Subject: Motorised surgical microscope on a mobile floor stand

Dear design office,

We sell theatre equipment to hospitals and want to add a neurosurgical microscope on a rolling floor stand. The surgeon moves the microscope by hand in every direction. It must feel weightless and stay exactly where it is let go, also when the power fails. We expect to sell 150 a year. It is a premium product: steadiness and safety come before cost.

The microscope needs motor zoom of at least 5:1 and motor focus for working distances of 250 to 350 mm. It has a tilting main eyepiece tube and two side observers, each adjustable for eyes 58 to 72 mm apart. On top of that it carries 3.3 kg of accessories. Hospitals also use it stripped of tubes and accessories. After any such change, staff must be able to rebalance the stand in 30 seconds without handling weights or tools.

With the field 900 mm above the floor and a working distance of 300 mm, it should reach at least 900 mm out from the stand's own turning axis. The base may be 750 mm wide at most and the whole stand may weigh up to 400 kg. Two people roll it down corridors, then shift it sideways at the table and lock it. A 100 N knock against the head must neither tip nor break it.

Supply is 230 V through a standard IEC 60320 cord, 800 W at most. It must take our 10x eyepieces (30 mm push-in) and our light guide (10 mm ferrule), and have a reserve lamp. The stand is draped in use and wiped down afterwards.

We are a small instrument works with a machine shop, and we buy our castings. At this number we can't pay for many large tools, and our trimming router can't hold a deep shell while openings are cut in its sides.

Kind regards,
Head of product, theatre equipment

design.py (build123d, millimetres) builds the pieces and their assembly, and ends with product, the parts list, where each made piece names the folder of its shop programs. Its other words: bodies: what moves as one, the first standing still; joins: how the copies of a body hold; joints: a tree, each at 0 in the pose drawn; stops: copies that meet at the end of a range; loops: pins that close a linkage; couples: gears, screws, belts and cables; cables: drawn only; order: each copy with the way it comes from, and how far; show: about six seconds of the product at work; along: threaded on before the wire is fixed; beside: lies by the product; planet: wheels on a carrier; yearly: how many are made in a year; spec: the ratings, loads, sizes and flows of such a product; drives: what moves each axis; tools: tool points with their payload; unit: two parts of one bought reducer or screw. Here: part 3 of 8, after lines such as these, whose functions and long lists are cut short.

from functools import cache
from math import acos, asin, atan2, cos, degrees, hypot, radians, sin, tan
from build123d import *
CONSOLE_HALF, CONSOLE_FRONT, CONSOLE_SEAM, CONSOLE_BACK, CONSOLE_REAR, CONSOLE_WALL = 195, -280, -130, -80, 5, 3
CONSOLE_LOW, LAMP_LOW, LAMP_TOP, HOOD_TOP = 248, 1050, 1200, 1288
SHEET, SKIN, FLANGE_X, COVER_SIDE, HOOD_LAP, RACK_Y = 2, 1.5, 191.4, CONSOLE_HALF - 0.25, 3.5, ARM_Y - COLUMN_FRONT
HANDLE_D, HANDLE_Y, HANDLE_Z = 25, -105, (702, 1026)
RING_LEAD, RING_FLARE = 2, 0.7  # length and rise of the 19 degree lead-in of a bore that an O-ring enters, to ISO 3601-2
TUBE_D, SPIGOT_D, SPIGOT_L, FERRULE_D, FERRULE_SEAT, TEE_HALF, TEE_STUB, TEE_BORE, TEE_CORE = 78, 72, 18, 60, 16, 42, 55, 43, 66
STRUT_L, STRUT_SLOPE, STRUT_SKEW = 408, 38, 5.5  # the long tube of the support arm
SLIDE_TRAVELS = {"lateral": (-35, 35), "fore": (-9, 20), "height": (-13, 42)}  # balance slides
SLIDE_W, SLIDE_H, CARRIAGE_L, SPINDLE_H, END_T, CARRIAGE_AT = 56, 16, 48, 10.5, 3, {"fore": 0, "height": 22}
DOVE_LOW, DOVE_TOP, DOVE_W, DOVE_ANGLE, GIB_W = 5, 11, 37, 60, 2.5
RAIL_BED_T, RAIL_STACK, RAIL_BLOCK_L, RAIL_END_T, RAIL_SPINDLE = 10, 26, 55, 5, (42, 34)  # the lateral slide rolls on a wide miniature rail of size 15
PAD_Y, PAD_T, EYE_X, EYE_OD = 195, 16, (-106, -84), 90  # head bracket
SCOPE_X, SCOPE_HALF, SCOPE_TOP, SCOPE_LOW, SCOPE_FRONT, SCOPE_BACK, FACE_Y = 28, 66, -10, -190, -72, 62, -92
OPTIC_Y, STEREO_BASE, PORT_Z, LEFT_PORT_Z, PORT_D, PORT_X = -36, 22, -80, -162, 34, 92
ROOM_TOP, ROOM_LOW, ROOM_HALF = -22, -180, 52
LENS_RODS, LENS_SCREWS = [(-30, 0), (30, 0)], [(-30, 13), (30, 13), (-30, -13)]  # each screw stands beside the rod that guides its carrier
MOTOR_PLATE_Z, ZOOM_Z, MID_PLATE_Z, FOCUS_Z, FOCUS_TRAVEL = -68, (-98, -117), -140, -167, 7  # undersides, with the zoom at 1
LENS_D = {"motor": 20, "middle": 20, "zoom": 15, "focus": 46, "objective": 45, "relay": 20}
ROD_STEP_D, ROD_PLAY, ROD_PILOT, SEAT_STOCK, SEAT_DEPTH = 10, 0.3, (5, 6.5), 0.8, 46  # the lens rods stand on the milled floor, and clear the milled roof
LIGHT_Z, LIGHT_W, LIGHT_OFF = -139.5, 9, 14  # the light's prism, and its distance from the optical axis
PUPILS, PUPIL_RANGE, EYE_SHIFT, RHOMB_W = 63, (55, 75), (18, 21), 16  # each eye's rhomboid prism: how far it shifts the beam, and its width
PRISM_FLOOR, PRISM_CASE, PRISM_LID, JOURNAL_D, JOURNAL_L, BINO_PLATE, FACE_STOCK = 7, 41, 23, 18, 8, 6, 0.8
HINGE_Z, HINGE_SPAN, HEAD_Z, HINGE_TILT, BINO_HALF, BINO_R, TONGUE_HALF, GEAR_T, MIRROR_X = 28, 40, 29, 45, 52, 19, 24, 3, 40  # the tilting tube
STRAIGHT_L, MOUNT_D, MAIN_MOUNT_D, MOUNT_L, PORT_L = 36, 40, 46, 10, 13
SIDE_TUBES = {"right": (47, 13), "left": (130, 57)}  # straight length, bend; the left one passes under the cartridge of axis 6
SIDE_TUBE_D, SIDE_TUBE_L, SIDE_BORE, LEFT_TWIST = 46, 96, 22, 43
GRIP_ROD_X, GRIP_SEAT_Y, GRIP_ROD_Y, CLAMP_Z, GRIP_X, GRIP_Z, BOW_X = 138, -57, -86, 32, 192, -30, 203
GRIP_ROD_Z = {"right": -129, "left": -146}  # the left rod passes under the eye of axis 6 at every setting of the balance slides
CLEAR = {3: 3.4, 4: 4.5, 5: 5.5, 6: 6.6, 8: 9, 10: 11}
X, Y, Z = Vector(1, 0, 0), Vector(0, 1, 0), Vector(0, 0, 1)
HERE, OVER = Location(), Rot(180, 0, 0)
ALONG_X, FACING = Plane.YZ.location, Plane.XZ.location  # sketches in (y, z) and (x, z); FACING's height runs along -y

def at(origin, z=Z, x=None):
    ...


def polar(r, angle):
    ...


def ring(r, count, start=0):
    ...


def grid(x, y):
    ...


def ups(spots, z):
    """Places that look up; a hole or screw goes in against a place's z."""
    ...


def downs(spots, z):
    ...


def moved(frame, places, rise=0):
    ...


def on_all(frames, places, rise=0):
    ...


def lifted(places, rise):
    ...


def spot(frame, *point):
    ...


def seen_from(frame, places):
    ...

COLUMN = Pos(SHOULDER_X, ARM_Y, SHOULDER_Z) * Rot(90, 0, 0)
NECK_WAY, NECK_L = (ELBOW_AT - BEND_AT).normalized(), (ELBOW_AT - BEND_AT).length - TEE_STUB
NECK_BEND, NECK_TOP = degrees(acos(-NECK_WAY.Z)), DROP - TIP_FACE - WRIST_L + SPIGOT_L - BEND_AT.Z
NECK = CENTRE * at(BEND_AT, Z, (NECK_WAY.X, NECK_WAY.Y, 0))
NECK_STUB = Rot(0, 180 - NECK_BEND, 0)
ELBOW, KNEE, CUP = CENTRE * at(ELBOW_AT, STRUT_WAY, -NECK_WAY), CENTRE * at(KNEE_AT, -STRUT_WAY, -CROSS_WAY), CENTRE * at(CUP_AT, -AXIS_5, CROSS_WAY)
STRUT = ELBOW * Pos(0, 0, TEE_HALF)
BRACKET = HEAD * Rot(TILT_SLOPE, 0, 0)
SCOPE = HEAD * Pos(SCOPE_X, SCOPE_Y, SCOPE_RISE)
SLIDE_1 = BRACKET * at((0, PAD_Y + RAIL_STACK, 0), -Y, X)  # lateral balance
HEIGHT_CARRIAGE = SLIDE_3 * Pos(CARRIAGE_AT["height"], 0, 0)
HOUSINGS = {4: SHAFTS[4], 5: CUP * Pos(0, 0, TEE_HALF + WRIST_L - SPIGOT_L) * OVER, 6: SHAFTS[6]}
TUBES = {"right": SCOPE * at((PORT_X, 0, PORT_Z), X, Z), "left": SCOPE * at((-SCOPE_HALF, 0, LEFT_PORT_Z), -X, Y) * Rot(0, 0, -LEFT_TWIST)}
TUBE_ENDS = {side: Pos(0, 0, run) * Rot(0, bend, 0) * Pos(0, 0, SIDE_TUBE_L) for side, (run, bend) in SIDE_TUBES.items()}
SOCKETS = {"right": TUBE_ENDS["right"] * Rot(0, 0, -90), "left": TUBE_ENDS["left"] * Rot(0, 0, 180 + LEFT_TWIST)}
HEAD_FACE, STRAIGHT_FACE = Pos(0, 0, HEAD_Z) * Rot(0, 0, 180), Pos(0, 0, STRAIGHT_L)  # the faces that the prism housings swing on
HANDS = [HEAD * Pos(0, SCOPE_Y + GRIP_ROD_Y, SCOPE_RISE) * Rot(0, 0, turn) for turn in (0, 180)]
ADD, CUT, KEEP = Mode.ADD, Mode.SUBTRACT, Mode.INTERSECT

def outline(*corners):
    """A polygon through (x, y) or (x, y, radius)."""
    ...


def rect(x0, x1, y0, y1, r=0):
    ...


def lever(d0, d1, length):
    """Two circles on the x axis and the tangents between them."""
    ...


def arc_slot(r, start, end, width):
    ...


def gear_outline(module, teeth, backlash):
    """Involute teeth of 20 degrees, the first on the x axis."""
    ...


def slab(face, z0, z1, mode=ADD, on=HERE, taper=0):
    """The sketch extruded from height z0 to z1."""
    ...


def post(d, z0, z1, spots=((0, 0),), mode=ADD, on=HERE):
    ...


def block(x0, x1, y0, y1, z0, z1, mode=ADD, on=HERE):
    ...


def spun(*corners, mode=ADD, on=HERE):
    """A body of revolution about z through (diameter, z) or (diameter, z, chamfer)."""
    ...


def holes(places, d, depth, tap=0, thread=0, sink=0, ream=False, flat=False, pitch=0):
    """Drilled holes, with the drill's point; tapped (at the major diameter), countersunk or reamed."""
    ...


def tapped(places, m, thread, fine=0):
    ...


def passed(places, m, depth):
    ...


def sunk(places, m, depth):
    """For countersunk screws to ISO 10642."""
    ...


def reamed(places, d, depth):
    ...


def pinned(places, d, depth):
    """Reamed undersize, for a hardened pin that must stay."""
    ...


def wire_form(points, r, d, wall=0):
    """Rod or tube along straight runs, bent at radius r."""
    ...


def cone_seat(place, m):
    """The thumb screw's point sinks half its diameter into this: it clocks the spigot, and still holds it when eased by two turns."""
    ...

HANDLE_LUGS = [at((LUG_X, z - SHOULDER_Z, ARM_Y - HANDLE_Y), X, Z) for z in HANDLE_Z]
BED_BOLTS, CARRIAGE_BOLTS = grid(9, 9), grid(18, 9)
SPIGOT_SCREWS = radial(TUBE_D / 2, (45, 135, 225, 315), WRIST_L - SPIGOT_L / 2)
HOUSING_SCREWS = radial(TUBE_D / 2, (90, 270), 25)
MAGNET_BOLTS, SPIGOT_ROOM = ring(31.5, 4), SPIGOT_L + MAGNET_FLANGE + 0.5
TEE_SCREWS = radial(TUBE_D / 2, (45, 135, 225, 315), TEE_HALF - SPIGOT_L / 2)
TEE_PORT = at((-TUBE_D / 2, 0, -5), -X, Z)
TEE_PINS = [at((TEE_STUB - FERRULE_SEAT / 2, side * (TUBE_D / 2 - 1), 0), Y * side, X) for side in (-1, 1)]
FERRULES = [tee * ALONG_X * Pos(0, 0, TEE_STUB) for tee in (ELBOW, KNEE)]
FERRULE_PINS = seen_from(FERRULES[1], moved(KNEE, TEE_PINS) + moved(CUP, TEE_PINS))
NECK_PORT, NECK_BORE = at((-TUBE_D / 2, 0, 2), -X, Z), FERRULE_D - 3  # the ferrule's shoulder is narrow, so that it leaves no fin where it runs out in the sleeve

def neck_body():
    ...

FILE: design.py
@cache
def make_neck():
    with BuildPart() as neck:
        add(neck_body())
        post(64, -12, NECK_TOP + 1, mode=CUT)
        post(NECK_BORE, 0, NECK_L + 1, mode=CUT, on=NECK_STUB)
        post(TUBE_D + 2, NECK_TOP, NECK_TOP + 1, mode=CUT)
        post(TUBE_D + 2, NECK_L, NECK_L + 1, mode=CUT, on=NECK_STUB)
        post(SPIGOT_D, NECK_TOP - SPIGOT_ROOM, NECK_TOP, mode=CUT)
        post(FERRULE_D, NECK_L - FERRULE_SEAT, NECK_L, mode=CUT, on=NECK_STUB)
        holes(seen_from(NECK, moved(HOUSINGS[4], SPIGOT_SCREWS, 5)), 9, 5, flat=True)
        passed(seen_from(NECK, moved(HOUSINGS[4], SPIGOT_SCREWS)), 4, 5)
        reamed(seen_from(NECK, moved(FERRULES[0], FERRULE_PINS[2:], 1)), 6, 17)
        holes(lifted([NECK_PORT], 2), 22, 16)
    return neck.part


@cache
def tee_body():
    with BuildPart() as body:
        post(TUBE_D, -TEE_HALF, TEE_HALF + 1)
        post(TUBE_D - 2, 0, TEE_STUB + 1, on=ALONG_X)
    return body.part


def tee_mouth():
    """The lead-in for the cap's O-ring."""
    with BuildPart() as mouth:
        spun((0, -TEE_HALF), (TEE_CORE + 2 * RING_FLARE, -TEE_HALF), (TEE_CORE, RING_LEAD - TEE_HALF), (0, RING_LEAD - TEE_HALF))
    return mouth.part


@cache
def make_tee():
    """Both elbows of the support arm, and the cup that holds axis 5."""
    with BuildPart() as tee:
        add(tee_body())
        post(TEE_CORE, -TEE_HALF, TEE_HALF + 1, mode=CUT)
        add(tee_mouth(), mode=CUT)
        post(TEE_BORE, 0, TEE_STUB + 1, mode=CUT, on=ALONG_X)
        post(TUBE_D + 2, TEE_HALF, TEE_HALF + 1, mode=CUT)
        post(TUBE_D, TEE_STUB, TEE_STUB + 1, mode=CUT, on=ALONG_X)
        post(SPIGOT_D, TEE_HALF - SPIGOT_ROOM, TEE_HALF, mode=CUT)
        post(FERRULE_D, TEE_STUB - FERRULE_SEAT, TEE_STUB, mode=CUT, on=ALONG_X)
        passed(TEE_SCREWS, 4, 5)
        reamed(TEE_PINS, 6, 11)
        holes(lifted([TEE_PORT], 2), 20, 12)  # cable way
    return tee.part


@cache
def make_ferrule():  # a slip fit in both sides of a joint, turned until the pins enter, with retaining compound
    with BuildPart() as ferrule:
        spun((48, 0.2 - FERRULE_SEAT, 1), (FERRULE_D - 0.05, 0.2 - FERRULE_SEAT, 1), (FERRULE_D - 0.05, FERRULE_SEAT - 0.2, 1), (48, FERRULE_SEAT - 0.2, 1))
        reamed(lifted(FERRULE_PINS, FERRULE_D / 2 + 1 - TUBE_D / 2), 6, 9)
    return ferrule.part


@cache
def make_tee_cap():
    with BuildPart() as cap:
        revolve(FACING * outline((29, -8), (32.8, -8), (32.8, -6.3), (31.3, -6.3), (31.3, -3.7), (32.8, -3.7), (32.8, 0), (TUBE_D / 2, 0), (TUBE_D / 2, 3, 2), (0, 4), (0, 1.5), (29, 0.5)), Axis.Z)
        slab(Pos(40, 0) * arc_slot(52, 139, 221, 1), 2.8, 4, CUT)  # seam
        post(3, 2.4, 4, [(20, -18)], CUT)
    return cap.part


@cache
def make_strut():
    long = STRUT_L - 2 * TEE_HALF
    with BuildPart() as strut:
        spun((64, -SPIGOT_L), (SPIGOT_D - 0.04, -SPIGOT_L, 0.5), (SPIGOT_D - 0.04, 0), (TUBE_D, 0), (TUBE_D, 70), (TUBE_D - 2, 73), (TUBE_D - 2, long), (SPIGOT_D - 0.04, long), (SPIGOT_D - 0.04, long + SPIGOT_L, 0.5), (64, long + SPIGOT_L))
        tapped(seen_from(STRUT, moved(ELBOW, TEE_SCREWS, -3) + moved(KNEE, TEE_SCREWS, -3)), 4, 8)
    return strut.part


EYE_SCREWS = seen_from(BRACKET, moved(HOUSINGS[6], HOUSING_SCREWS, (EYE_OD - TUBE_D) / 2))
RAIL_HALF = SLIDE_TRAVELS["lateral"][1] + RAIL_BLOCK_L / 2
RAIL_BOLTS, RAIL_BLOCK_BOLTS = grid(40, 11.5), grid(10, 22.5)  # hole patterns of the rail and its block
RAIL_ENDS = [at((x, 0, 0), X, Y) for x in (RAIL_HALF, -RAIL_HALF - RAIL_END_T)]
RAIL_END_SCREWS = [at((side * (RAIL_HALF + RAIL_END_T), y, RAIL_BED_T / 2), X * side, Y) for side in (1, -1) for y in (-20, 20)]
RAIL_KNOBS = [at((side * (RAIL_HALF + RAIL_END_T + 0.05), *RAIL_SPINDLE), X * side, Y) for side in (1, -1)]
RAIL_NUT, RAIL_NUT_L = at((0, *RAIL_SPINDLE), X, Y), 16
BRACKET_HALF, ARCH = 18, ((41, 110), 70, (16, 58))  # the arm arches over the left side tube, which clears it at every tilt and balance setting


def bracket_arch():
    (start, end), middle, (under, _) = ARCH
    return outline((start, -BRACKET_HALF), (end, -BRACKET_HALF), (middle, under, BRACKET_HALF))


@cache
def bracket_body():
    inner, (_, middle, (_, over)) = PAD_Y - PAD_T, ARCH
    with BuildPart() as body:
        slab(outline((EYE_X[0], 24), (EYE_X[1], 24), (EYE_X[1], 92, 40), (-26, inner, 25), (27, inner, 4), (27, PAD_Y + 1), (-30, PAD_Y + 1), (-30, PAD_Y - 3), (-42, PAD_Y - 3, 10), (EYE_X[0], 100, 50)), -BRACKET_HALF, over)
        slab(outline((24, 36), (middle, over, 40), (130, BRACKET_HALF, 40), (PAD_Y + 1, BRACKET_HALF), (PAD_Y + 1, over + 1), (24, over + 1)), EYE_X[0], 28, CUT, ALONG_X)
        slab(bracket_arch(), EYE_X[0], 28, CUT, ALONG_X)
        slab(rect(-17, 17, -29, 29, 5), -PAD_Y - 1, -inner, on=FACING)  # pad for the rail's block
        block(-RAIL_NUT_L / 2, RAIL_NUT_L / 2, inner, PAD_Y + 1, 0, RAIL_SPINDLE[0] + 8)  # lug for the spindle's nut
        post(EYE_OD, *EYE_X, on=ALONG_X)
    return body.part


@cache
def make_bracket():
    with BuildPart() as bracket:
        add(bracket_body())
        post(TUBE_D + 0.04, *EYE_X, mode=CUT, on=ALONG_X)
        block(-31, 28, PAD_Y, PAD_Y + 1, -30, RAIL_SPINDLE[0] + 9, CUT)
        passed(seen_from(BRACKET, moved(SLIDE_1, downs(RAIL_BLOCK_BOLTS, RAIL_STACK))), 4, PAD_T + 1)
        pinned(seen_from(BRACKET, [SLIDE_1 * RAIL_NUT * Pos(0, 0, RAIL_NUT_L / 2)]), 10, RAIL_NUT_L + 3)
        sunk(EYE_SCREWS, 5, 7)
    return bracket.part


@cache
def make_rail_bed():
    with BuildPart() as bed:
        block(-RAIL_HALF, RAIL_HALF, -25, 25, 0, RAIL_BED_T)
        sunk(ups(BED_BOLTS, RAIL_BED_T), 4, RAIL_BED_T + 0.5)
        tapped(ups(RAIL_BOLTS, RAIL_BED_T), 4, RAIL_BED_T + 2)
        tapped(lifted(RAIL_END_SCREWS, -RAIL_END_T), 4, 9)
    return bed.part


def rail_section(play=0):
    side = [(21 + play, 0), (21 + play, 5 - play), (19.5 + play, 6), (21 + play, 7 + play), (21 + play, 9.5 + play)]
    return outline(*side, *[(-y, z) for y, z in side[::-1]])


@cache
def make_rail():
    with BuildPart() as rail:
        slab(rail_section(), 2.5 - RAIL_HALF, RAIL_HALF - 2.5, on=ALONG_X)
        post(CLEAR[4], 0, 5, RAIL_BOLTS, CUT)
        post(8, 5, 9.5, RAIL_BOLTS, CUT)
    return rail.part


@cache
def make_rail_block():
    top = RAIL_STACK - RAIL_BED_T
    with BuildPart() as runner:
        block(-RAIL_BLOCK_L / 2, RAIL_BLOCK_L / 2, -30, 30, 3.4, top)
        slab(rail_section(0.02), -RAIL_BLOCK_L, RAIL_BLOCK_L, CUT, ALONG_X)
        post(4, top - 5, top, RAIL_BLOCK_BOLTS, CUT)
    return runner.part


@cache
def make_rail_end():  # stops the block and carries the spindle
    y, z = RAIL_SPINDLE
    with BuildPart() as plate:
        slab(outline((-25, 0.5, 2), (y - 14, 0.5, 4), (y + 10, z - 10, 6), (y + 10, z + 10, 9), (y - 10, z + 10, 9), (y - 10, RAIL_STACK - 3, 4), (-25, RAIL_STACK - 3, 2)), 0, RAIL_END_T)
        post(CLEAR[4], 0, RAIL_END_T, [(p.position.Y, p.position.Z) for p in RAIL_END_SCREWS[:2]], CUT)
        reamed(ups([RAIL_SPINDLE], RAIL_END_T), 8, RAIL_END_T + 2)
    return plate.part


DOVE_IN = (DOVE_TOP - DOVE_LOW) / tan(radians(DOVE_ANGLE))
TONGUE_PLAY, END_SCREW_Y, GIB_SCREW_Z = 0.02, 24.5, 8
BED_ENDS = {name: [x + end + side * CARRIAGE_L / 2 for end, side in zip(SLIDE_TRAVELS[name], (-1, 1))][::-1] for name, x in CARRIAGE_AT.items()}
SLIDE_ENDS = {name: [at((x, 0, 0), X * side, Y * side) for x, side in zip(ends, (1, -1))] for name, ends in BED_ENDS.items()}
END_SCREWS = {name: on_all(ends, ups([(-END_SCREW_Y, 5), (END_SCREW_Y, 5)], END_T)) for name, ends in SLIDE_ENDS.items()}
KNOB_SEATS = {name: [end * Pos(0, SPINDLE_H, END_T + 0.05) for end in ends] for name, ends in SLIDE_ENDS.items()}
GIB_SCREWS = {name: [at(((a + b) / 2 + k * (a - b) / 3, SLIDE_W / 2, GIB_SCREW_Z), Y, X) for k in (-1, 0, 1)] for name, (a, b) in BED_ENDS.items()}  # set the gib, and are then thread-locked
GIB_TIP = DOVE_W / 2 + GIB_W - (GIB_SCREW_Z - 1.2 - DOVE_LOW) / tan(radians(DOVE_ANGLE))


@cache
def make_slide_bed(name):
    half, (end, start) = DOVE_W / 2, BED_ENDS[name]
    with BuildPart() as bed:
        block(start, end, -SLIDE_W / 2, SLIDE_W / 2, 0, DOVE_TOP)
        slab(outline((-half, DOVE_LOW), (half + GIB_W, DOVE_LOW), (half + GIB_W - DOVE_IN, DOVE_TOP), (DOVE_IN - half, DOVE_TOP)), start, end, CUT, ALONG_X)
        sunk(ups(BED_BOLTS, DOVE_LOW), 4, DOVE_LOW + 0.5)
        tapped(lifted(END_SCREWS[name], -END_T), 3, 7)
        tapped(GIB_SCREWS[name], 3, 10)
    return bed.part


GIB_SECTION = [(DOVE_W / 2, DOVE_LOW), (DOVE_W / 2 + GIB_W, DOVE_LOW), (DOVE_W / 2 + GIB_W - DOVE_IN, DOVE_TOP), (DOVE_W / 2 - DOVE_IN, DOVE_TOP)]


@cache
def make_gib(name):  # greased; lies between the end plates
    end, start = BED_ENDS[name]
    with BuildPart() as gib:
        slab(outline(*GIB_SECTION), start + 0.1, end - 0.1, on=ALONG_X)
    return gib.part


@cache
def make_slide_carriage():
    half, root = DOVE_W / 2 - TONGUE_PLAY, DOVE_TOP + 0.2
    neck = half - (root - DOVE_LOW) / tan(radians(DOVE_ANGLE))
    side = [(half, DOVE_LOW), (neck, root), (SLIDE_W / 2, root), (SLIDE_W / 2, SLIDE_H)]
    with BuildPart() as carriage:
        slab(outline(*side, *[(-y, z) for y, z in side[::-1]]), -CARRIAGE_L / 2, CARRIAGE_L / 2, on=ALONG_X)
        sunk(downs(CARRIAGE_BOLTS, DOVE_LOW), 4, SLIDE_H - DOVE_LOW + 0.5)
        tapped(ups(BED_BOLTS, SLIDE_H), 4, 7)
        holes([at((-CARRIAGE_L / 2, 0, SPINDLE_H), -X, Y)], 5.5, CARRIAGE_L - 14)
        pinned([at((CARRIAGE_L / 2, 0, SPINDLE_H), X, Y)], SLIDE_NUT_D, SLIDE_NUT_L + 1)
    return carriage.part


@cache
def make_slide_end():
    with BuildPart() as plate:
        slab(rect(-SLIDE_W / 2 - 1, SLIDE_W / 2 + 1, 0.3, SLIDE_H - 0.3, 1.5), 0, END_T)
        post(CLEAR[3], 0, END_T, [(-END_SCREW_Y, 5), (END_SCREW_Y, 5)], CUT)
        reamed(ups([(0, SPINDLE_H)], END_T), 7, END_T + 2)
    return plate.part


BALANCE_KNOBS = {"collar": (5, 0, 0), "short": (5, 4, 26), "long": (5, 20, 26), "lateral": (6, 5, 40)}  # thread, stem, diameter
KNOB_L, FLUTE_D = 17, 6
SPINDLE_LEAD, KNOB_WASHER = 3, 1  # the balance spindles have three starts; a friction washer at each knob holds them
SLIDE_NUT_D, SLIDE_NUT_L = 8, 16
SLIDE_NUT = at((CARRIAGE_L / 2 - SLIDE_NUT_L - 0.5, 0, SPINDLE_H), X, Y)


def knob_flutes(d, beyond=1.5):
    return ring(d / 2 + beyond, d // 3)


@cache
def make_balance_knob(kind):
    """Its journal runs dry in the end plate: grease would free the friction washer under its boss."""
    m, stem, d = BALANCE_KNOBS[kind]
    boss, journal = (14, RAIL_END_T - 0.5) if kind == "lateral" else (9.5, END_T - 0.5)
    crown = [(boss, stem), (d, stem, 1), (d, stem + KNOB_L, 1.5), (0, stem + KNOB_L)] if d else [(boss, 10, 0.5), (0, 10)]
    with BuildPart() as knob:
        spun((0, -journal), (m + 1.96, -journal, 0.3), (m + 1.96, KNOB_WASHER - 0.05), (boss, KNOB_WASHER - 0.05, 0.3), *crown)
        if d:
            post(FLUTE_D, stem, stem + KNOB_L, knob_flutes(d), CUT)
        reamed([Pos(0, 0, -journal) * OVER], m + 0.03, journal + 11.5)  # slip fit for retaining compound
    return knob.part


# ---------------------------------------------------------------- microscope
KNOBS = [at((SCOPE_HALF, y, z), X, Y) for y, z in ((-40, -30), (-58, -58), (-52, -90))] + [at((SCOPE_HALF, -45, -163), X, Y)]
FACE_SCREWS, FACE_PEGS = [(-30, -16), (30, -16)], [(-20, -185), (20, -185)]
PEG_D, PEG_HOLE, FACE_LAND = 3.4, 4, 1  # the sintered pegs have room for the scatter of their distance; the rim ends in a land
HATCH, HATCH_T, HATCH_BOLTS = Pos(0, SCOPE_BACK + 2, -62) * FACING, 2, grid(47, 37)  # the head board comes out with it, on its leads
HEAD_BOARD = HATCH * Pos(0, 0, 8)
HEAD_BOARD_SIZE, HEAD_BOARD_HOLES = (80, 60), grid(35, 25)
HEAD_PLUGS = {"left grip": (-23, -24), "harness": (-8, -24), "right grip": (12, -24), **{f"motor {k}": (x, 24) for k, x in enumerate((-21, 21, 0))}, **{f"knob {k}": (33, 9 - 8 * k) for k in range(4)}}
LAMP_SEAT = Pos(0, SCOPE_BACK - 6, LIGHT_Z) * FACING
LAMP_BOLTS = [(0, -20), (0, 20)]
GRIP_WAYS = [Vector(side * (GRIP_ROD_X - SCOPE_HALF) - SCOPE_X, GRIP_ROD_Y - GRIP_SEAT_Y, 0).normalized() for side in (1, -1)]  # the rods slant forward, round the cartridge of axis 6
GRIP_SEATS = [at((side * SCOPE_HALF, GRIP_SEAT_Y, z), direction, Z) for side, z, direction in zip((1, -1), GRIP_ROD_Z.values(), GRIP_WAYS)]
GRIP_LOCK_IN, GRIP_SEAT_L, FOCUS_PAD, FOCUS_PAD_Z = 8.5, 19, (-58, 13), -163
GRIP_SPOT_D, GRIP_SPOT = 13, 4.5  # a spot face in a pad gives the drill of the right rod's steep seat a square start
GRIP_LOCKS = [at((side * (SCOPE_HALF - GRIP_LOCK_IN), SCOPE_FRONT, z), -Y, X) for side, z in zip((1, -1), GRIP_ROD_Z.values())]
PORT_BOSSES, ROD_HEADS = (62, 50), (7, 4.2)  # depths of the counterbores over and under the lens rods
MOUNT_SEAT, MAIN_SEAT = [at((0, -d / 2, -6), -Y, X) for d in (MOUNT_D, MAIN_MOUNT_D)]
PORT_SEATS = {side: TUBES[side].inverse() * SCOPE * at((x, 0, z - PORT_D / 2), -Z, X) for side, x, z in (("right", PORT_X - 7, PORT_Z), ("left", 7 - SCOPE_HALF, LEFT_PORT_Z))}
PORT_LOCKS = [SCOPE.inverse() * TUBES[side] * PORT_SEATS[side] * Pos(0, 0, (boss - PORT_D) / 2) for side, boss in zip(TUBES, PORT_BOSSES)]
MOUNT_LOCK = at((0, SCOPE_FRONT, SCOPE_TOP + MOUNT_SEAT.position.Z), -Y, X)
HARNESS_PORT = at((-31, SCOPE_BACK, -138), Y, X)


def scope_outline(inset=0, half=SCOPE_HALF):
    return outline((inset - half, SCOPE_TOP - inset, 6), (inset - half, -125, 120), (inset + 24 - half, SCOPE_LOW + inset, 8), (half - 24 - inset, SCOPE_LOW + inset, 8), (half - inset, -125, 120), (half - inset, SCOPE_TOP - inset, 6))


def scope_room():
    """As cast, with stock on roof and floor."""
    top, low = ROOM_TOP - SEAT_STOCK, ROOM_LOW + SEAT_STOCK
    return outline((-ROOM_HALF, top, 4), (-ROOM_HALF, -135, 30), (-39, low, 4), (39, low, 4), (ROOM_HALF, -135, 30), (ROOM_HALF, top, 4))


def rod_seats():
    """Floor and roof are milled from the front, as far in as the lens rods stand."""
    return [rect(-42, 42, z, z + 12, 5.99) for z in (ROOM_LOW, ROOM_TOP - 12)]


def hatch_window():
    width, height = HEAD_BOARD_SIZE
    return Pos(0, HATCH.position.Z) * rect(-width / 2 - 2, width / 2 + 2, -height / 2 - 2, height / 2 + 2, 3)


@cache
def scope_casting():
    with BuildPart() as casting:
        slab(scope_outline(), -SCOPE_BACK, -SCOPE_FRONT, on=FACING)
        fillet(casting.edges().group_by(Axis.Y)[-1], 4)
        post(PORT_BOSSES[1], -SCOPE_HALF, 28 - SCOPE_HALF, [(0, LEFT_PORT_Z)], on=ALONG_X)
        post(PORT_BOSSES[0], SCOPE_HALF - 8, PORT_X, [(0, PORT_Z)], on=ALONG_X)
        slab(rect(*FOCUS_PAD, FOCUS_PAD_Z - 13, FOCUS_PAD_Z + 13, 12.9), 45, SCOPE_HALF, on=ALONG_X)  # under the focus knob
        slab(rect(SCOPE_FRONT, 0, GRIP_ROD_Z["left"] - 11, GRIP_ROD_Z["left"] + 22, 1), -SCOPE_HALF, 26 - SCOPE_HALF, on=ALONG_X)  # under the left grip rod
        slab(rect(GRIP_SEAT_Y - 11, 10, GRIP_ROD_Z["right"] - 10, GRIP_ROD_Z["right"] + 10, 9.9), ROOM_HALF, SCOPE_HALF, on=ALONG_X)  # under the right one
        slab(scope_room(), 6 - SCOPE_BACK, -SCOPE_FRONT, CUT, FACING)
        slab(hatch_window(), -SCOPE_BACK, 6 - SCOPE_BACK, CUT, FACING)
    return casting.part


@cache
def make_scope_body():
    with BuildPart() as body:
        add(scope_casting())
        for face in rod_seats():
            slab(face, -SCOPE_FRONT - SEAT_DEPTH, -SCOPE_FRONT, CUT, FACING)
        post(MAIN_MOUNT_D, ROOM_TOP - 1, SCOPE_TOP, [(0, OPTIC_Y)], CUT)
        post(48, SCOPE_LOW, ROOM_LOW + 1, [(0, OPTIC_Y)], CUT)
        post(PORT_D, -SCOPE_HALF, 15 - ROOM_HALF, [(0, LEFT_PORT_Z)], CUT, ALONG_X)
        post(PORT_D, ROOM_HALF - 1, PORT_X, [(0, PORT_Z)], CUT, ALONG_X)
        for ends, depth in zip((ups(LENS_RODS, SCOPE_TOP), downs(LENS_RODS, SCOPE_LOW)), ROD_HEADS):
            holes(moved(Pos(0, OPTIC_Y, 0), ends), 9.5, depth, flat=True)
            reamed(moved(Pos(0, OPTIC_Y, 0), ends), ROD_PILOT[0], 14)
        tapped(seen_from(SCOPE, moved(HEIGHT_CARRIAGE, downs(CARRIAGE_BOLTS, SLIDE_H))), 4, 10)
        tapped(KNOBS[:3], 10, 17)
        tapped(KNOBS[3:], 10, 26)
        holes(lifted(GRIP_SEATS[:1], GRIP_SPOT), GRIP_SPOT_D, 2 * GRIP_SPOT, flat=True)
        for place, start in zip(GRIP_SEATS, (-GRIP_SPOT, 4)):
            reamed(lifted([place], start), 12, GRIP_SEAT_L + start)
        tapped(GRIP_LOCKS, 6, 17)
        tapped([MOUNT_LOCK], 5, 18)
        tapped(PORT_LOCKS, 6, 17)
        tapped(moved(FACING, ups(FACE_SCREWS, -SCOPE_FRONT)), 3, 8)
        holes(moved(FACING, ups(FACE_PEGS, -SCOPE_FRONT)), PEG_HOLE, 6)
        tapped(moved(HATCH, downs(HATCH_BOLTS, HATCH_T)), 3, 8)
        passed(moved(LAMP_SEAT, downs(LAMP_BOLTS, -6)), 4, 7)
        holes([LAMP_SEAT * Pos(0, 0, -6) * OVER], 12, 7)
        holes([HARNESS_PORT], 22, 7)
    return body.part


@cache
def make_board_hatch():
    with BuildPart() as hatch:
        slab(rect(-52, 52, -42, 42, 5), 0, HATCH_T)
        post(CLEAR[3], 0, HATCH_T, HATCH_BOLTS, CUT)
        post(4.2, 0, HATCH_T, HEAD_BOARD_HOLES, CUT)
    return hatch.part


def face_body(inset):
    with BuildPart() as body:
        front = outline((inset - 39, SCOPE_TOP - 2 - inset, 3), (inset - 39, -125, 120), (inset - 36, SCOPE_LOW + 2 + inset, 4), (36 - inset, SCOPE_LOW + 2 + inset, 4), (39 - inset, -125, 120), (39 - inset, SCOPE_TOP - 2 - inset, 3))
        rim = scope_outline(inset, SCOPE_HALF - inset / 2)
        slab(rim, -SCOPE_FRONT, FACE_LAND - SCOPE_FRONT, on=FACING)
        loft([FACING * Pos(0, 0, FACE_LAND - SCOPE_FRONT) * rim, FACING * Pos(0, 0, -FACE_Y - inset) * front], ruled=True)
    return body.part


@cache
def make_scope_face():
    with BuildPart() as face:
        add(face_body(0))
        add(face_body(2.5), mode=CUT)
        post(8, -SCOPE_FRONT, -FACE_Y - 1, FACE_SCREWS, on=FACING)
        post(10, -SCOPE_FRONT, -FACE_Y - 1, [(0, MOUNT_LOCK.position.Z)], on=FACING)
        post(6, -SCOPE_FRONT, -FACE_Y - 1, FACE_PEGS, on=FACING)
        post(PEG_D, -SCOPE_FRONT - 4, -SCOPE_FRONT, FACE_PEGS, on=FACING)
        post(CLEAR[3], -SCOPE_FRONT, -FACE_Y, FACE_SCREWS, CUT, FACING)
        post(CLEAR[5], -SCOPE_FRONT, -FACE_Y, [(0, MOUNT_LOCK.position.Z)], CUT, FACING)
        for z in (-37, -108):  # seams
            block(-45, 45, FACE_Y, FACE_Y + 0.7, z - 0.5, z + 0.5, CUT)
    return face.part


@cache
def make_lens_rod():  # its shoulders space the two fixed plates
    low, high, top = MID_PLATE_Z + PLATE_T_OF["middle"], MOTOR_PLATE_Z, ROOM_TOP - ROD_PLAY
    with BuildPart() as rod:
        spun((0, ROOM_LOW), (8, ROOM_LOW, 0.4), (8, low), (ROD_STEP_D, low, 0.3), (ROD_STEP_D, high, 0.3), (8, high), (8, top, 0.4), (0, top))
        ends = [Pos(0, 0, top), Pos(0, 0, ROOM_LOW) * OVER]
        tapped(ends, 4, ROD_PILOT[1] + 9.5)
        holes(ends, *ROD_PILOT, ream=True, flat=True)
    return rod.part


PATHS = [(-STEREO_BASE / 2, 0), (STEREO_BASE / 2, 0)]
PLATE_T_OF = {"motor": 6, "middle": 6, "zoom": 14, "focus": 14}
LIGHT_NOTCH = (LIGHT_W / 2 + 1.5, LIGHT_OFF - LIGHT_W / 2 - 0.5)
LENS_LEDGE, LENS_RIM, PLATE_HALF_Y = 1, 1.5, 25.5
ROD_BORES = {kind: ROD_STEP_D if kind == "zoom" else 8 for kind in PLATE_T_OF}


def far_rod_slot(kind):
    """The far rod only keeps a carrier from turning."""
    r = ROD_BORES[kind] / 2
    return Pos(*LENS_RODS[1]) * rect(-r - 1, r + 1, -r - 0.025, r + 0.025, r)


def lens_plate_outline(kind):
    half, start = LIGHT_NOTCH
    notch = [(half, PLATE_HALF_Y), (half, start, 2), (-half, start, 2), (-half, PLATE_HALF_Y)] if kind == "middle" else []  # for the light's prism
    return outline((-38, -PLATE_HALF_Y, 6), (38, -PLATE_HALF_Y, 6), (38, PLATE_HALF_Y, 6), *notch, (-38, PLATE_HALF_Y, 6))

@cache
def make_lens_plate(kind):  # fixed plates and moving carriers of the optics; rods and screws are greased
    t = PLATE_T_OF[kind]
    nut = {"zoom": LENS_SCREWS[:1], "focus": LENS_SCREWS[2:]}.get(kind, [])
    seats, d = [(0, 0)] if kind == "focus" else PATHS, LENS_D[kind]
    with BuildPart() as plate:
        slab(lens_plate_outline(kind), 0, t)
        reamed(ups(LENS_RODS[:1] if nut else LENS_RODS, t), ROD_BORES[kind] + 0.03, t + 2)
        post(d, LENS_LEDGE, t, seats, CUT)
        post(d - LENS_RIM, 0, t, seats, CUT)
        if kind == "motor":
            tapped(ups(LENS_SCREWS, t), 10, t + 3)
        else:
            holes(ups([p for p in [*LENS_SCREWS, (30, -13)][:4 if kind == "zoom" else 3] if p not in nut], t), 5, t + 0.5)
        if nut:
            tapped(ups(nut, t), 4, t + 2)
            slab(far_rod_slot(kind), 0, t, CUT)
    return plate.part


@cache
def make_lens(d, t, hollow=False):
    rim, middle = (t, 0.7 * t) if hollow else (0.7 * t, t)
    with BuildPart() as lens:
        revolve(FACING * outline((0, 0), (d / 2, 0), (d / 2, rim), (d / 4, middle, d / 2), (0, middle)), Axis.Z)
    return lens.part


# The zoom's groups have f = 60, -30, -30 and 60. Every viewer's path has a relay, which carries the zoom's pupil past the narrow places and erects the image:
# main tube 52 and 31.5, together f = 170; right tube 100 and 67, left tube 130 and 85, each ahead of tube lenses of 110. All light a field of 20 in the eyepieces.
PRISM_W, CELL_L, RELAY_SEAT = 20, 5, 84
SPLITTER_TOP = Pos(0, 0, MOTOR_PLATE_Z + PLATE_T_OF["motor"])
PORT_PRISMS = {"right": (1, 40, PORT_Z), "left": (-1, -30, LEFT_PORT_Z)}  # channel, and where its leg goes down to the port


@cache
def make_beam_splitter():  # sends part of each channel's light to the rear
    with BuildPart() as prism:
        block(-(STEREO_BASE + PRISM_W) / 2, (STEREO_BASE + PRISM_W) / 2, -PRISM_W / 2, PRISM_W / 2, 0, PRISM_W)
    return prism.part


@cache
def make_port_prism(side):  # three cemented folds
    channel, leg, port = PORT_PRISMS[side]
    half, x, y = PRISM_W / 2, channel * STEREO_BASE / 2, -OPTIC_Y
    with BuildPart() as prism:
        block(x - half, x + half, half + CELL_L, y + half, 0, PRISM_W)
        block(min(x, leg) - half, max(x, leg) + half, y - half, y + half, 0, PRISM_W)
        block(leg - half, leg + half, y - half, y + half, port - half - SPLITTER_TOP.position.Z, 0)
    return prism.part


@cache
def make_lens_cell(d):  # an achromat in a ring with flat faces
    rim = d / 2 - 0.75
    with BuildPart() as cell:
        revolve(FACING * outline((0, 0.2), (rim, 0.8), (rim, 0), (d / 2, 0), (d / 2, CELL_L), (rim, CELL_L), (rim, CELL_L - 0.8), (0, CELL_L - 0.2)), Axis.Z)
    return cell.part


@cache
def make_lens_motor():
    with BuildPart() as motor:
        spun((4.1, -6), (10, -6), (10, 0), (16, 0), (16, 36, 1), (0, 36), (0, 4), (4.1, 4))
    return motor.part


@cache
def make_lens_screw():
    with BuildPart() as screw:
        spun((0, -112), (4, -112, 0.4), (4, 4), (0, 4))
    return screw.part


@cache
def make_objective_cell():
    bore, clear = LENS_D["objective"] + 0.04, LENS_D["objective"] - 2
    with BuildPart() as cell:
        spun((clear, -7), (64, -7, 1.5), (64, 0), (47.96, 0), (47.96, 9, 0.5), (bore, 9, 0.3), (bore, -3), (clear, -3))
    return cell.part


@cache
def make_illuminator():  # its prism sends the light down through the focus group and the objective, 2 to 4 degrees from the line of sight
    half, reach = LIGHT_W / 2, SCOPE_BACK - 6 - OPTIC_Y - LIGHT_OFF
    with BuildPart() as lamp:
        slab(rect(-17, 17, -28, 28, 4), 0, 38)
        slab(outline((-half, 38), (half, 38), (half, reach - half), (-half, reach + half)), -half, half, on=ALONG_X)
        post(11.8, -14, 0)  # socket for the light guide
        post(4, 0, 9, LAMP_BOLTS, CUT)
    return lamp.part


@cache
def make_knob_sensor():  # these are encoders
    with BuildPart() as sensor:
        spun((0, -13), (10, -13), (10, 0), (14, 0), (14, 2), (6.05, 2), (6.05, -6), (8.05, -6), (8.05, -9), (0, -9))
    return sensor.part


@cache
def make_knob_shaft():
    with BuildPart() as shaft:
        spun((0, -9), (8, -9), (8, -6.05), (6, -6.05), (6, 12, 0.4), (0, 12))
        block(1.5, 3, -3, 3, 4, 12, CUT)
    return shaft.part


@cache
def make_scope_knob(d, length):
    with BuildPart() as knob:
        spun((6.1, 2.5), (d, 2.5, 0.6), (d, 2.5 + length, 1.5), (0, 2.5 + length), (0, 12), (6.1, 12))
        block(1.55, 3.5, -3, 3, 5, 12)  # on the shaft's flat
        with Locations((0, 0, 5 + length / 2)), PolarLocations(d / 2, 12):
            Cylinder(0.9, length, mode=CUT)  # flutes
    return knob.part


# Each eye's light leaves a binocular's plate through a hollow journal. A housing swings on it with a rhomboid prism and the eyepiece.
ECCENTRIC, SHIFT_ANGLE = hypot(*EYE_SHIFT), degrees(atan2(*EYE_SHIFT[::-1]))
SWING, *SWING_RANGE = [degrees(acos((pupils - STEREO_BASE) / 2 / ECCENTRIC)) for pupils in (PUPILS, *PUPIL_RANGE[::-1])]
PRISM_TOP, LID_SCREWS, EXIT_D = PRISM_FLOOR + RHOMB_W, [(-0.5, 15.5), (31.5, 3)], 22
SWING_PIN, SWING_WASHER = 5, 1  # a shoulder screw, tight and locked in the housing, squeezes the wave washer to this height
EYEPIECE_LOCK = at((EYE_SHIFT[0], EYE_SHIFT[1] + 19, PRISM_LID / 2), Y, X)
PLATE_HALF, MIRROR_TIP, BUSH_X, BUSH_L = 46, 5.5, 17.5, 16


def handed(face, side):
    return face if side > 0 else Rot(0, 180, 0) * face


def prism_case_outline():
    with BuildSketch() as sketch:
        add([lever(20, 34, EYE_SHIFT[0]), Pos(EYE_SHIFT[0], 0) * Rot(0, 0, 90) * lever(34, 38, EYE_SHIFT[1]), Rot(0, 0, SHIFT_ANGLE) * lever(20, 38, ECCENTRIC)])
    return sketch.face()


def prism_shape(play=0):
    """The rhomboid's rounded outline, from the journal to the eyepiece."""
    r = RHOMB_W / 2 + play
    return rect(-r, ECCENTRIC + r, -r, r, r - 0.01)


def prism_pocket():
    return Rot(0, 0, SHIFT_ANGLE) * prism_shape(0.03)


@cache
def make_prism_housing(side):
    with BuildPart() as housing:
        slab(handed(prism_case_outline(), side), 0, PRISM_CASE)
        post(JOURNAL_D - 0.03, -JOURNAL_L, 0)
        slab(handed(prism_pocket(), side), PRISM_FLOOR, PRISM_CASE, CUT)
        post(EXIT_D, PRISM_TOP, PRISM_CASE, [(side * EYE_SHIFT[0], EYE_SHIFT[1])], CUT)
        holes(downs([(0, 0)], -JOURNAL_L), 15, JOURNAL_L + PRISM_FLOOR + 1)
        tapped(downs([(side * EYE_SHIFT[0], EYE_SHIFT[1])], 0), 4, PRISM_FLOOR + 2)
        tapped(ups([(side * x, y) for x, y in LID_SCREWS], PRISM_CASE), 3, 9)
    return housing.part


@cache
def make_rhomboid():
    half = RHOMB_W / 2
    with BuildPart() as prism:
        slab(outline((-half, 0), (ECCENTRIC - half, 0), (ECCENTRIC + half, RHOMB_W), (half, RHOMB_W)), -half, half, on=FACING)
        slab(prism_shape(), 0, RHOMB_W, KEEP)
    return prism.part


@cache
def make_prism_lid():
    """Turned over, it serves the other eye."""
    with BuildPart() as lid:
        slab(prism_case_outline(), 0, PRISM_LID)
        post(30, 0, PRISM_LID, [EYE_SHIFT], CUT)  # push-in seat for a 30 mm eyepiece
        sunk(ups(LID_SCREWS, PRISM_LID) + downs(LID_SCREWS, 0), 3, PRISM_LID / 2 + 1)
        tapped([EYEPIECE_LOCK], 3, 6)
    return lid.part


def swing_slots():
    """Their ends stop the housings' screws."""
    short = degrees(0.25 / ECCENTRIC)
    return [handed(Pos(STEREO_BASE / 2, 0) * arc_slot(ECCENTRIC, SWING_RANGE[0] + short, SWING_RANGE[1] - short, SWING_PIN + 0.5), side) for side in (1, -1)]


def bino_plate(face):
    slab(rect(-PLATE_HALF, PLATE_HALF, -22, 29, 12), -BINO_PLATE, FACE_STOCK, on=face)


def swing_seats(face):
    post(110, 0, FACE_STOCK, mode=CUT, on=face)
    post(JOURNAL_D, -JOURNAL_L - 0.5, 0, PATHS, CUT, face)
    for slot in swing_slots():
        slab(slot, -BINO_PLATE, 0, CUT, face)


def mount_spigot(d, cone):
    spun((d - 0.06, -MOUNT_L), (d + 4, -MOUNT_L), (d + 4, 0), (d - 0.06, 0), mode=CUT)
    cone_seat(cone, 5)


@cache
def straight_base_casting():
    with BuildPart() as casting:
        spun((0, -MOUNT_L), (MOUNT_D + 2, -MOUNT_L), (MOUNT_D + 2, 0), (52, 0), (52, 5), (43, 9), (43, STRAIGHT_L - BINO_PLATE), (0, STRAIGHT_L - BINO_PLATE))
        bino_plate(STRAIGHT_FACE)
    return casting.part


@cache
def make_straight_base():
    """Of the side tubes' binoculars, which do not tilt."""
    with BuildPart() as base:
        add(straight_base_casting())
        mount_spigot(MOUNT_D, MOUNT_SEAT)
        swing_seats(STRAIGHT_FACE)
        post(15, -MOUNT_L, 5.5 - MOUNT_L, PATHS, CUT)  # seats of the tube lenses
        holes(downs(PATHS, -MOUNT_L), 13, MOUNT_L + STRAIGHT_L - JOURNAL_L + 1)
    return base.part


# The main tube has two hollow hinges, geared to take half of the tilt each. The light runs outward along the first and inward along the second, so the image does not turn.
TONGUE_SIDES = [at((TONGUE_HALF - GEAR_T, 0, 0), X, Z), at((-TONGUE_HALF, 0, 0), -X, Z)]
GEAR_TEETH, GEAR_BOLTS = HINGE_SPAN, ring(13.5, 2, 90)
GEAR_SEATS = [Pos(0, 0, HINGE_Z) * TONGUE_SIDES[0], TONGUE_SIDES[0] * Rot(0, 0, 180 / GEAR_TEETH)]


def tongue(hinge, root):
    slab(outline((-BINO_R, root), (BINO_R, root), (BINO_R, -BINO_R * root / abs(root), BINO_R - 0.01), (-BINO_R, -BINO_R * root / abs(root), BINO_R - 0.01)), -TONGUE_HALF, TONGUE_HALF - GEAR_T, on=hinge * ALONG_X)


def hollow_hinge(hinge, gear):
    for side in moved(hinge, TONGUE_SIDES):
        reamed([side], 12, abs(side.position.X) + 1)
        post(15.98, BUSH_X - abs(side.position.X), 0, mode=CUT, on=side)
    tapped(moved(gear, ups(GEAR_BOLTS, 0)), 3, 7)


@cache
def bino_base_casting():
    with BuildPart() as casting:
        slab(rect(-PLATE_HALF, PLATE_HALF, -30, 30, 8), 0, BINO_PLATE)
        tongue(Pos(0, 0, HINGE_Z), 1 - HINGE_Z)
        post(MAIN_MOUNT_D + 2, -MOUNT_L, 0)
    return casting.part


@cache
def make_bino_base():
    with BuildPart() as base:
        add(bino_base_casting())
        mount_spigot(MAIN_MOUNT_D, MAIN_SEAT)
        post(LENS_D["relay"], -MOUNT_L, 5.5 - MOUNT_L, PATHS, CUT)  # seats of the tube's objectives
        holes(downs(PATHS, -MOUNT_L), 17, MOUNT_L + 14)
        holes(downs(PATHS, -MOUNT_L), 12, MOUNT_L + HINGE_Z)
        hollow_hinge(Pos(0, 0, HINGE_Z), GEAR_SEATS[0])
    return base.part


@cache
def bino_head_casting():
    with BuildPart() as casting:
        bino_plate(HEAD_FACE)
        tongue(HERE, HEAD_Z - 1)
    return casting.part


@cache
def make_bino_head():
    with BuildPart() as head:
        add(bino_head_casting())
        swing_seats(HEAD_FACE)
        holes(ups(PATHS, HEAD_Z), 12, HEAD_Z)
        hollow_hinge(HERE, GEAR_SEATS[1])
    return head.part


@cache
def make_tilt_gear():
    with BuildPart() as gear:
        slab(gear_outline(1, GEAR_TEETH, 0.02), 0, GEAR_T)
        reamed(ups([(0, 0)], GEAR_T), 16.03, GEAR_T + 2)
        sunk(ups(GEAR_BOLTS, GEAR_T), 3, GEAR_T + 0.5)
    return gear.part


ARM_IN, HINGES = TONGUE_HALF + 0.3, [HERE, Pos(0, 0, HINGE_SPAN) * OVER]
BINO_EYES = [at((side * BINO_HALF, 0, z), X * side, Y) for z in (0, HINGE_SPAN) for side in (1, -1)]
ARM_PATHS, TUBE_LENS_Z = [(MIRROR_X, 0), (-MIRROR_X, 0)], 26
FRICTION_SCREWS = [at((side * (ARM_IN + 4.7), BINO_R, z), Y, X) for z in (0, HINGE_SPAN) for side in (1, -1)]


@cache
def bino_body_casting():
    """Two arms and two bridges, whose flats stop the tongues."""
    (y, z), far = polar(BINO_R, 90 - HINGE_TILT), polar(40, -HINGE_TILT)
    with BuildPart() as casting:
        slab(rect(-BINO_R, BINO_R, -BINO_R, HINGE_SPAN + BINO_R, BINO_R - 0.01), -BINO_HALF, BINO_HALF, on=ALONG_X)
        for hinge in HINGES:
            slab(outline((y, z), (-y, z), (-y - far[0], z + far[1]), (0, -40), (y + far[0], z + far[1])), -ARM_IN, ARM_IN, CUT, hinge * ALONG_X)
            post(2 * BINO_R + 0.8, -ARM_IN, ARM_IN, mode=CUT, on=hinge * ALONG_X)
            post(GEAR_TEETH + 3, TONGUE_HALF - GEAR_T - 0.5, ARM_IN, mode=CUT, on=hinge * ALONG_X)
        block(-ARM_IN, ARM_IN, -10, 10, 0, HINGE_SPAN, CUT)
    return casting.part


@cache
def make_bino_body():
    with BuildPart() as body:
        add(bino_body_casting())
        reamed(BINO_EYES, 16.03, BINO_HALF - ARM_IN + 2)
        post(15, TUBE_LENS_Z, HINGE_SPAN + BINO_R, ARM_PATHS, CUT)  # seats of the tube lenses
        holes(ups(ARM_PATHS, TUBE_LENS_Z), 12, TUBE_LENS_Z)
        tapped(FRICTION_SCREWS, 5, BINO_R - 5)
    return body.part


@cache
def make_rod_mirror(d, length):
    """Its face crosses the axis at z = 0, and turns what comes down the axis toward +x."""
    with BuildPart() as mirror_rod:
        post(d, -length, MIRROR_TIP)
        split(bisect_by=Plane((0, 0, 0), z_dir=(1, 0, 1)), keep=Keep.BOTTOM)
    return mirror_rod.part


@cache
def make_round_prism(d, length):  # in its mount
    with BuildPart() as prism:
        spun((0, 0), (d, 0, 0.3), (d, length, 0.3), (0, length))
    return prism.part


@cache
def make_eyepiece():
    with BuildPart() as eyepiece:
        spun((22, -22), (29.96, -22, 0.5), (29.96, 0), (36, 0), (36, 22), (39, 22), (39, 38), (35, 38), (35, 42), (38, 46), (38, 56, 1), (31, 56), (26, 46), (22, 46))
    return eyepiece.part


COLLAR_D, COLLAR_L, SPLITTER_D, SPLITTER_L, TUBE_PRISM_L = SIDE_TUBE_D + 6, 28, 38, 14, 24
TUBE_LOCK = MOUNT_SEAT * Pos(0, 0, (COLLAR_D - MOUNT_D) / 2)


@cache
def side_tube_casting(side):
    run, end = SIDE_TUBES[side][0], TUBE_ENDS[side]
    with BuildPart() as casting:
        post(PORT_D + 2, -PORT_L, 0)
        post(SIDE_TUBE_D - 4, 0, 4)
        post(SIDE_TUBE_D - 4 if side == "right" else 30, 4, run)
        with Locations(Pos(0, 0, run) * Rot(90, 0, 0)):
            Sphere(SIDE_TUBE_D / 2 - 1)  # knuckle, with the deviating prism
        post(SIDE_TUBE_D - 4, -SIDE_TUBE_L, -COLLAR_L, on=end)
        post(COLLAR_D, -COLLAR_L, 0, on=end)
        post(SIDE_TUBE_D, -66, -48, on=end)  # here the prism is set once
        for d, z in ((SIDE_TUBE_D, -57), (COLLAR_D, -14)):  # seams
            spun((d - 1.2, z - 0.5), (d + 1, z - 0.5), (d + 1, z + 0.5), (d - 1.2, z + 0.5), mode=CUT, on=end)
        for x, y in [polar(SIDE_TUBE_D / 2, angle) for angle in range(30, 151, 15)]:  # the ring's scale
            block(x - 0.4, x + 0.4, y - 0.5, y + 2, -55.5, -50, CUT, end)
    return casting.part


@cache
def make_side_tube(side):
    with BuildPart() as tube:
        add(side_tube_casting(side))
        post(SIDE_BORE - 2, -PORT_L, SIDE_TUBES[side][0] + 4, mode=CUT)
        if side == "left":
            holes([Pos(0, 0, -PORT_L) * OVER], SIDE_BORE, PORT_L + RELAY_SEAT, flat=True)  # seat of its relay lens
        holes([TUBE_ENDS[side]], SIDE_BORE, SIDE_TUBE_L + 4, flat=True)
        spun((PORT_D - 0.06, -PORT_L), (PORT_D + 4, -PORT_L), (PORT_D + 4, 0), (PORT_D - 0.06, 0), mode=CUT)
        cone_seat(PORT_SEATS[side], 6)
        post(MOUNT_D, -MOUNT_L - 1, 0, mode=CUT, on=TUBE_ENDS[side])
        post(SPLITTER_D, -MOUNT_L - 1 - SPLITTER_L, 0, mode=CUT, on=TUBE_ENDS[side])
        tapped([SOCKETS[side] * TUBE_LOCK], 5, 8)
    return tube.part


GRIP_ROD_D, GRIP_BEND, BOW_D, BOW_BEND, GRIP_SEAT_L = 12, 18, 10, 15, 15
GRIP_HUB, GRIP_HUB_D, GRIP_PIN_D = 22, 26, 4  # two spring pins hold the grip's hub on the bow
GRIP_PINS = [at((x, -GRIP_HUB_D / 2, 0), -Y, X) for x in (-12, 12)]
ROD_TOP, BOW_TOP, ROD_TAP, BOW_TAP = CLAMP_Z + 16.5, CLAMP_Z + 12.5, 12, 10
GRIP_ROD_PATHS = {name: [tuple(spot(hand.inverse() * SCOPE * seat, 0, 0, -GRIP_SEAT_L)), (GRIP_ROD_X, 0, GRIP_ROD_Z[name]), (GRIP_ROD_X, 0, ROD_TOP)] for name, hand, seat in zip(("right", "left"), HANDS, GRIP_SEATS)}
BOW_PATH = [(BOW_X, 0, BOW_TOP), (BOW_X, 0, 5), (152, 0, 5), (152, 0, GRIP_Z), (GRIP_X + GRIP_HUB, 0, GRIP_Z)]
CLAMP_KNOB, BOW_END, CLAMP_GAP, CLAMP_PAD, CLAMP_SCREW_X = Pos(GRIP_ROD_X, 0, ROD_TOP), Pos(BOW_X, 0, BOW_TOP), 1, 16, 166
CLAMP_GROOVES = [(GRIP_ROD_X, GRIP_ROD_D), (BOW_X, BOW_D)]


@cache
def make_grip_rod(side):
    with BuildPart() as rod:
        add(wire_form(GRIP_ROD_PATHS[side], GRIP_BEND, GRIP_ROD_D))
        tapped([CLAMP_KNOB], 5, ROD_TAP)
    return rod.part


@cache
def make_grip_bow():
    with BuildPart() as bow:
        add(wire_form(BOW_PATH, BOW_BEND, BOW_D))
        tapped([BOW_END], 4, BOW_TAP)
        holes(moved(Pos(GRIP_X, 0, GRIP_Z) * FACING, GRIP_PINS, (BOW_D - GRIP_HUB_D) / 2), GRIP_PIN_D, BOW_D + 1)
    return bow.part


@cache
def clamp_casting():
    """Half of the clamp, split at z = 0, with grooves for the rod and the bow."""
    with BuildPart() as casting:
        spun((0, 122), (32, 122, 2), (32, 150), (22, 205), (22, 216, 1.5), (0, 216), on=ALONG_X)
        post(16, 0, CLAMP_PAD, [(CLAMP_SCREW_X, 0)])
        split(bisect_by=Plane.XY.offset(CLAMP_GAP / 2), keep=Keep.TOP)
        for x, d in CLAMP_GROOVES:
            post(d, -20, 20, [(x, 0)], CUT, FACING)
    return casting.part


@cache
def make_grip_clamp(jaw):
    with BuildPart() as clamp:
        add(clamp_casting())
        place = ups([(CLAMP_SCREW_X, 0)], CLAMP_PAD)
        passed(place, 6, CLAMP_PAD) if jaw else tapped(place, 6, CLAMP_PAD + 2)
    return clamp.part


@cache
def make_clamp_knob():  # keeps the clamp on its rod
    with BuildPart() as knob:
        post(5, -10, 0)
        post(16, 0, 3)
        with Locations((0, 0, 9)):
            Sphere(8)
    return knob.part


@cache
def make_clamp_lever():
    """Its stud draws the clamp's halves together on the rod and the bow."""
    with BuildPart() as handle:
        post(6, -28, 0)
        post(14, 0, 12)
        post(5, 0, 51, [(0, 7)], on=ALONG_X)
        with Locations((55, 0, 7)):
            Sphere(7)
    return handle.part


def grip_outline(inset=0):
    return outline((inset - 37, -14 + inset / 2, 12), (-15, inset - 30, 4), (15, inset - 30, 4), (37 - inset, -14 + inset / 2, 12), (30 - inset, 39 - inset, 28 - inset), (inset - 30, 39 - inset, 28 - inset))


GRIP_FACE, FINGER_RIBS = 50, range(-110, -49, 20)
GRIP_ROCKERS = [Pos(x, y, GRIP_FACE) * Rot(0, 0, turn) for x, y, turn in ((-17, -10, 45), (17, -10, -45), (-16, 21, 50))]


@cache
def make_grip():
    with BuildPart() as grip:
        slab(grip_outline(), 26, GRIP_FACE)
        fillet(grip.edges().group_by(Axis.Z)[0], 3)
        slab(rect(-15, 15, 21, 47, 9), 20, 120, on=FACING)
        slab(outline((-25, -20), (-25, -22), (-12, -48), (12, -48), (25, -22), (25, -20)), 30, 44)  # the handle's flared neck
        for y in FINGER_RIBS:
            slab(outline((y - 9, 24), (y, 15.5, 2.5), (y + 9, 24)), -11, 11, on=ALONG_X)
        post(22, 0, 28)
        post(GRIP_HUB_D, -GRIP_HUB, GRIP_HUB, on=ALONG_X)
        slab(grip_outline(3), GRIP_FACE - 2, GRIP_FACE, CUT)
        slab(grip_outline(5), 29, GRIP_FACE, CUT)  # hollow
        slab(rect(-12.5, 12.5, 23.5, 44.5, 6.5), 22.5, 117.5, CUT, FACING)
        post(BOW_D + 0.2, -GRIP_HUB, GRIP_HUB, mode=CUT, on=ALONG_X)
        for place in GRIP_PINS:
            post(GRIP_PIN_D, -GRIP_HUB_D, 0, mode=CUT, on=place)
        post(6, 20, GRIP_FACE, [(0, -16)], CUT)  # cable way
    return grip.part


@cache
def make_grip_keypad():
    with BuildPart() as keypad:
        slab(grip_outline(3.1), GRIP_FACE - 2, GRIP_FACE)
        post(8, GRIP_FACE, GRIP_FACE + 2, [(0, 1), (0, -13), (3, 29), (15, 26), (21, 15)])
        post(5, GRIP_FACE, GRIP_FACE + 1.5, [(-24, 3), (-13, 6), (13, 6), (25, 3)])
    return keypad.part


@cache
def make_grip_rocker():
    with BuildPart() as rocker:
        slab(rect(-9, 9, -4, 4, 3), 0, 3)
    return rocker.part


# ---------------------------------------------------------------- console
def console_body(inset, low=CONSOLE_LOW, high=LAMP_LOW - 0.5, back=CONSOLE_SEAM):
    """The front curves in toward the base; the sides have a degree of draft."""
    front, slope = CONSOLE_FRONT + inset, tan(radians(14))
    half = lambda y: CONSOLE_HALF - inset - (CONSOLE_SEAM - y) * tan(radians(1))
    with BuildPart() as body:
        slab(outline((back, low), (front + (470 - low) * slope, low), (front, 470, 1500 - inset), (front, high), (back, high)), -CONSOLE_HALF - 5, CONSOLE_HALF + 5, on=ALONG_X)
        slab(outline((-half(back), back), (-half(-300), -300), (half(-300), -300), (half(back), back)), low, high, KEEP)
        fillet([e for e in body.edges() if abs(e.center().X) > 100 and e.bounding_box().size.Z > 1 and e.center().Y < back - 1], 16 - inset)
    return body.part


FRONT_SCREWS = [at((x, CONSOLE_FRONT, LAMP_LOW - 12), -Y, X) for x in (-150, 150)]
SIDE_SCREWS = [at((side * COVER_SIDE, -147, z), X * side, Y) for side in (-1, 1) for z in (662,)]
APRON_SCREWS = [at((side * (FLANGE_X + SHEET), HANDLE_Y, z), X * side, Y) for side in (-1, 1) for z in (925, 975)]
HANDLE_SCREWS = moved(COLUMN, HANDLE_LUGS)
LAMP_SCREWS = [at((side * CONSOLE_HALF, y, z), X * side, Y) for side in (-1, 1) for y, z in ((-250, 1061), (-210, 1061), (-9, 1061), (-9, 1180))]
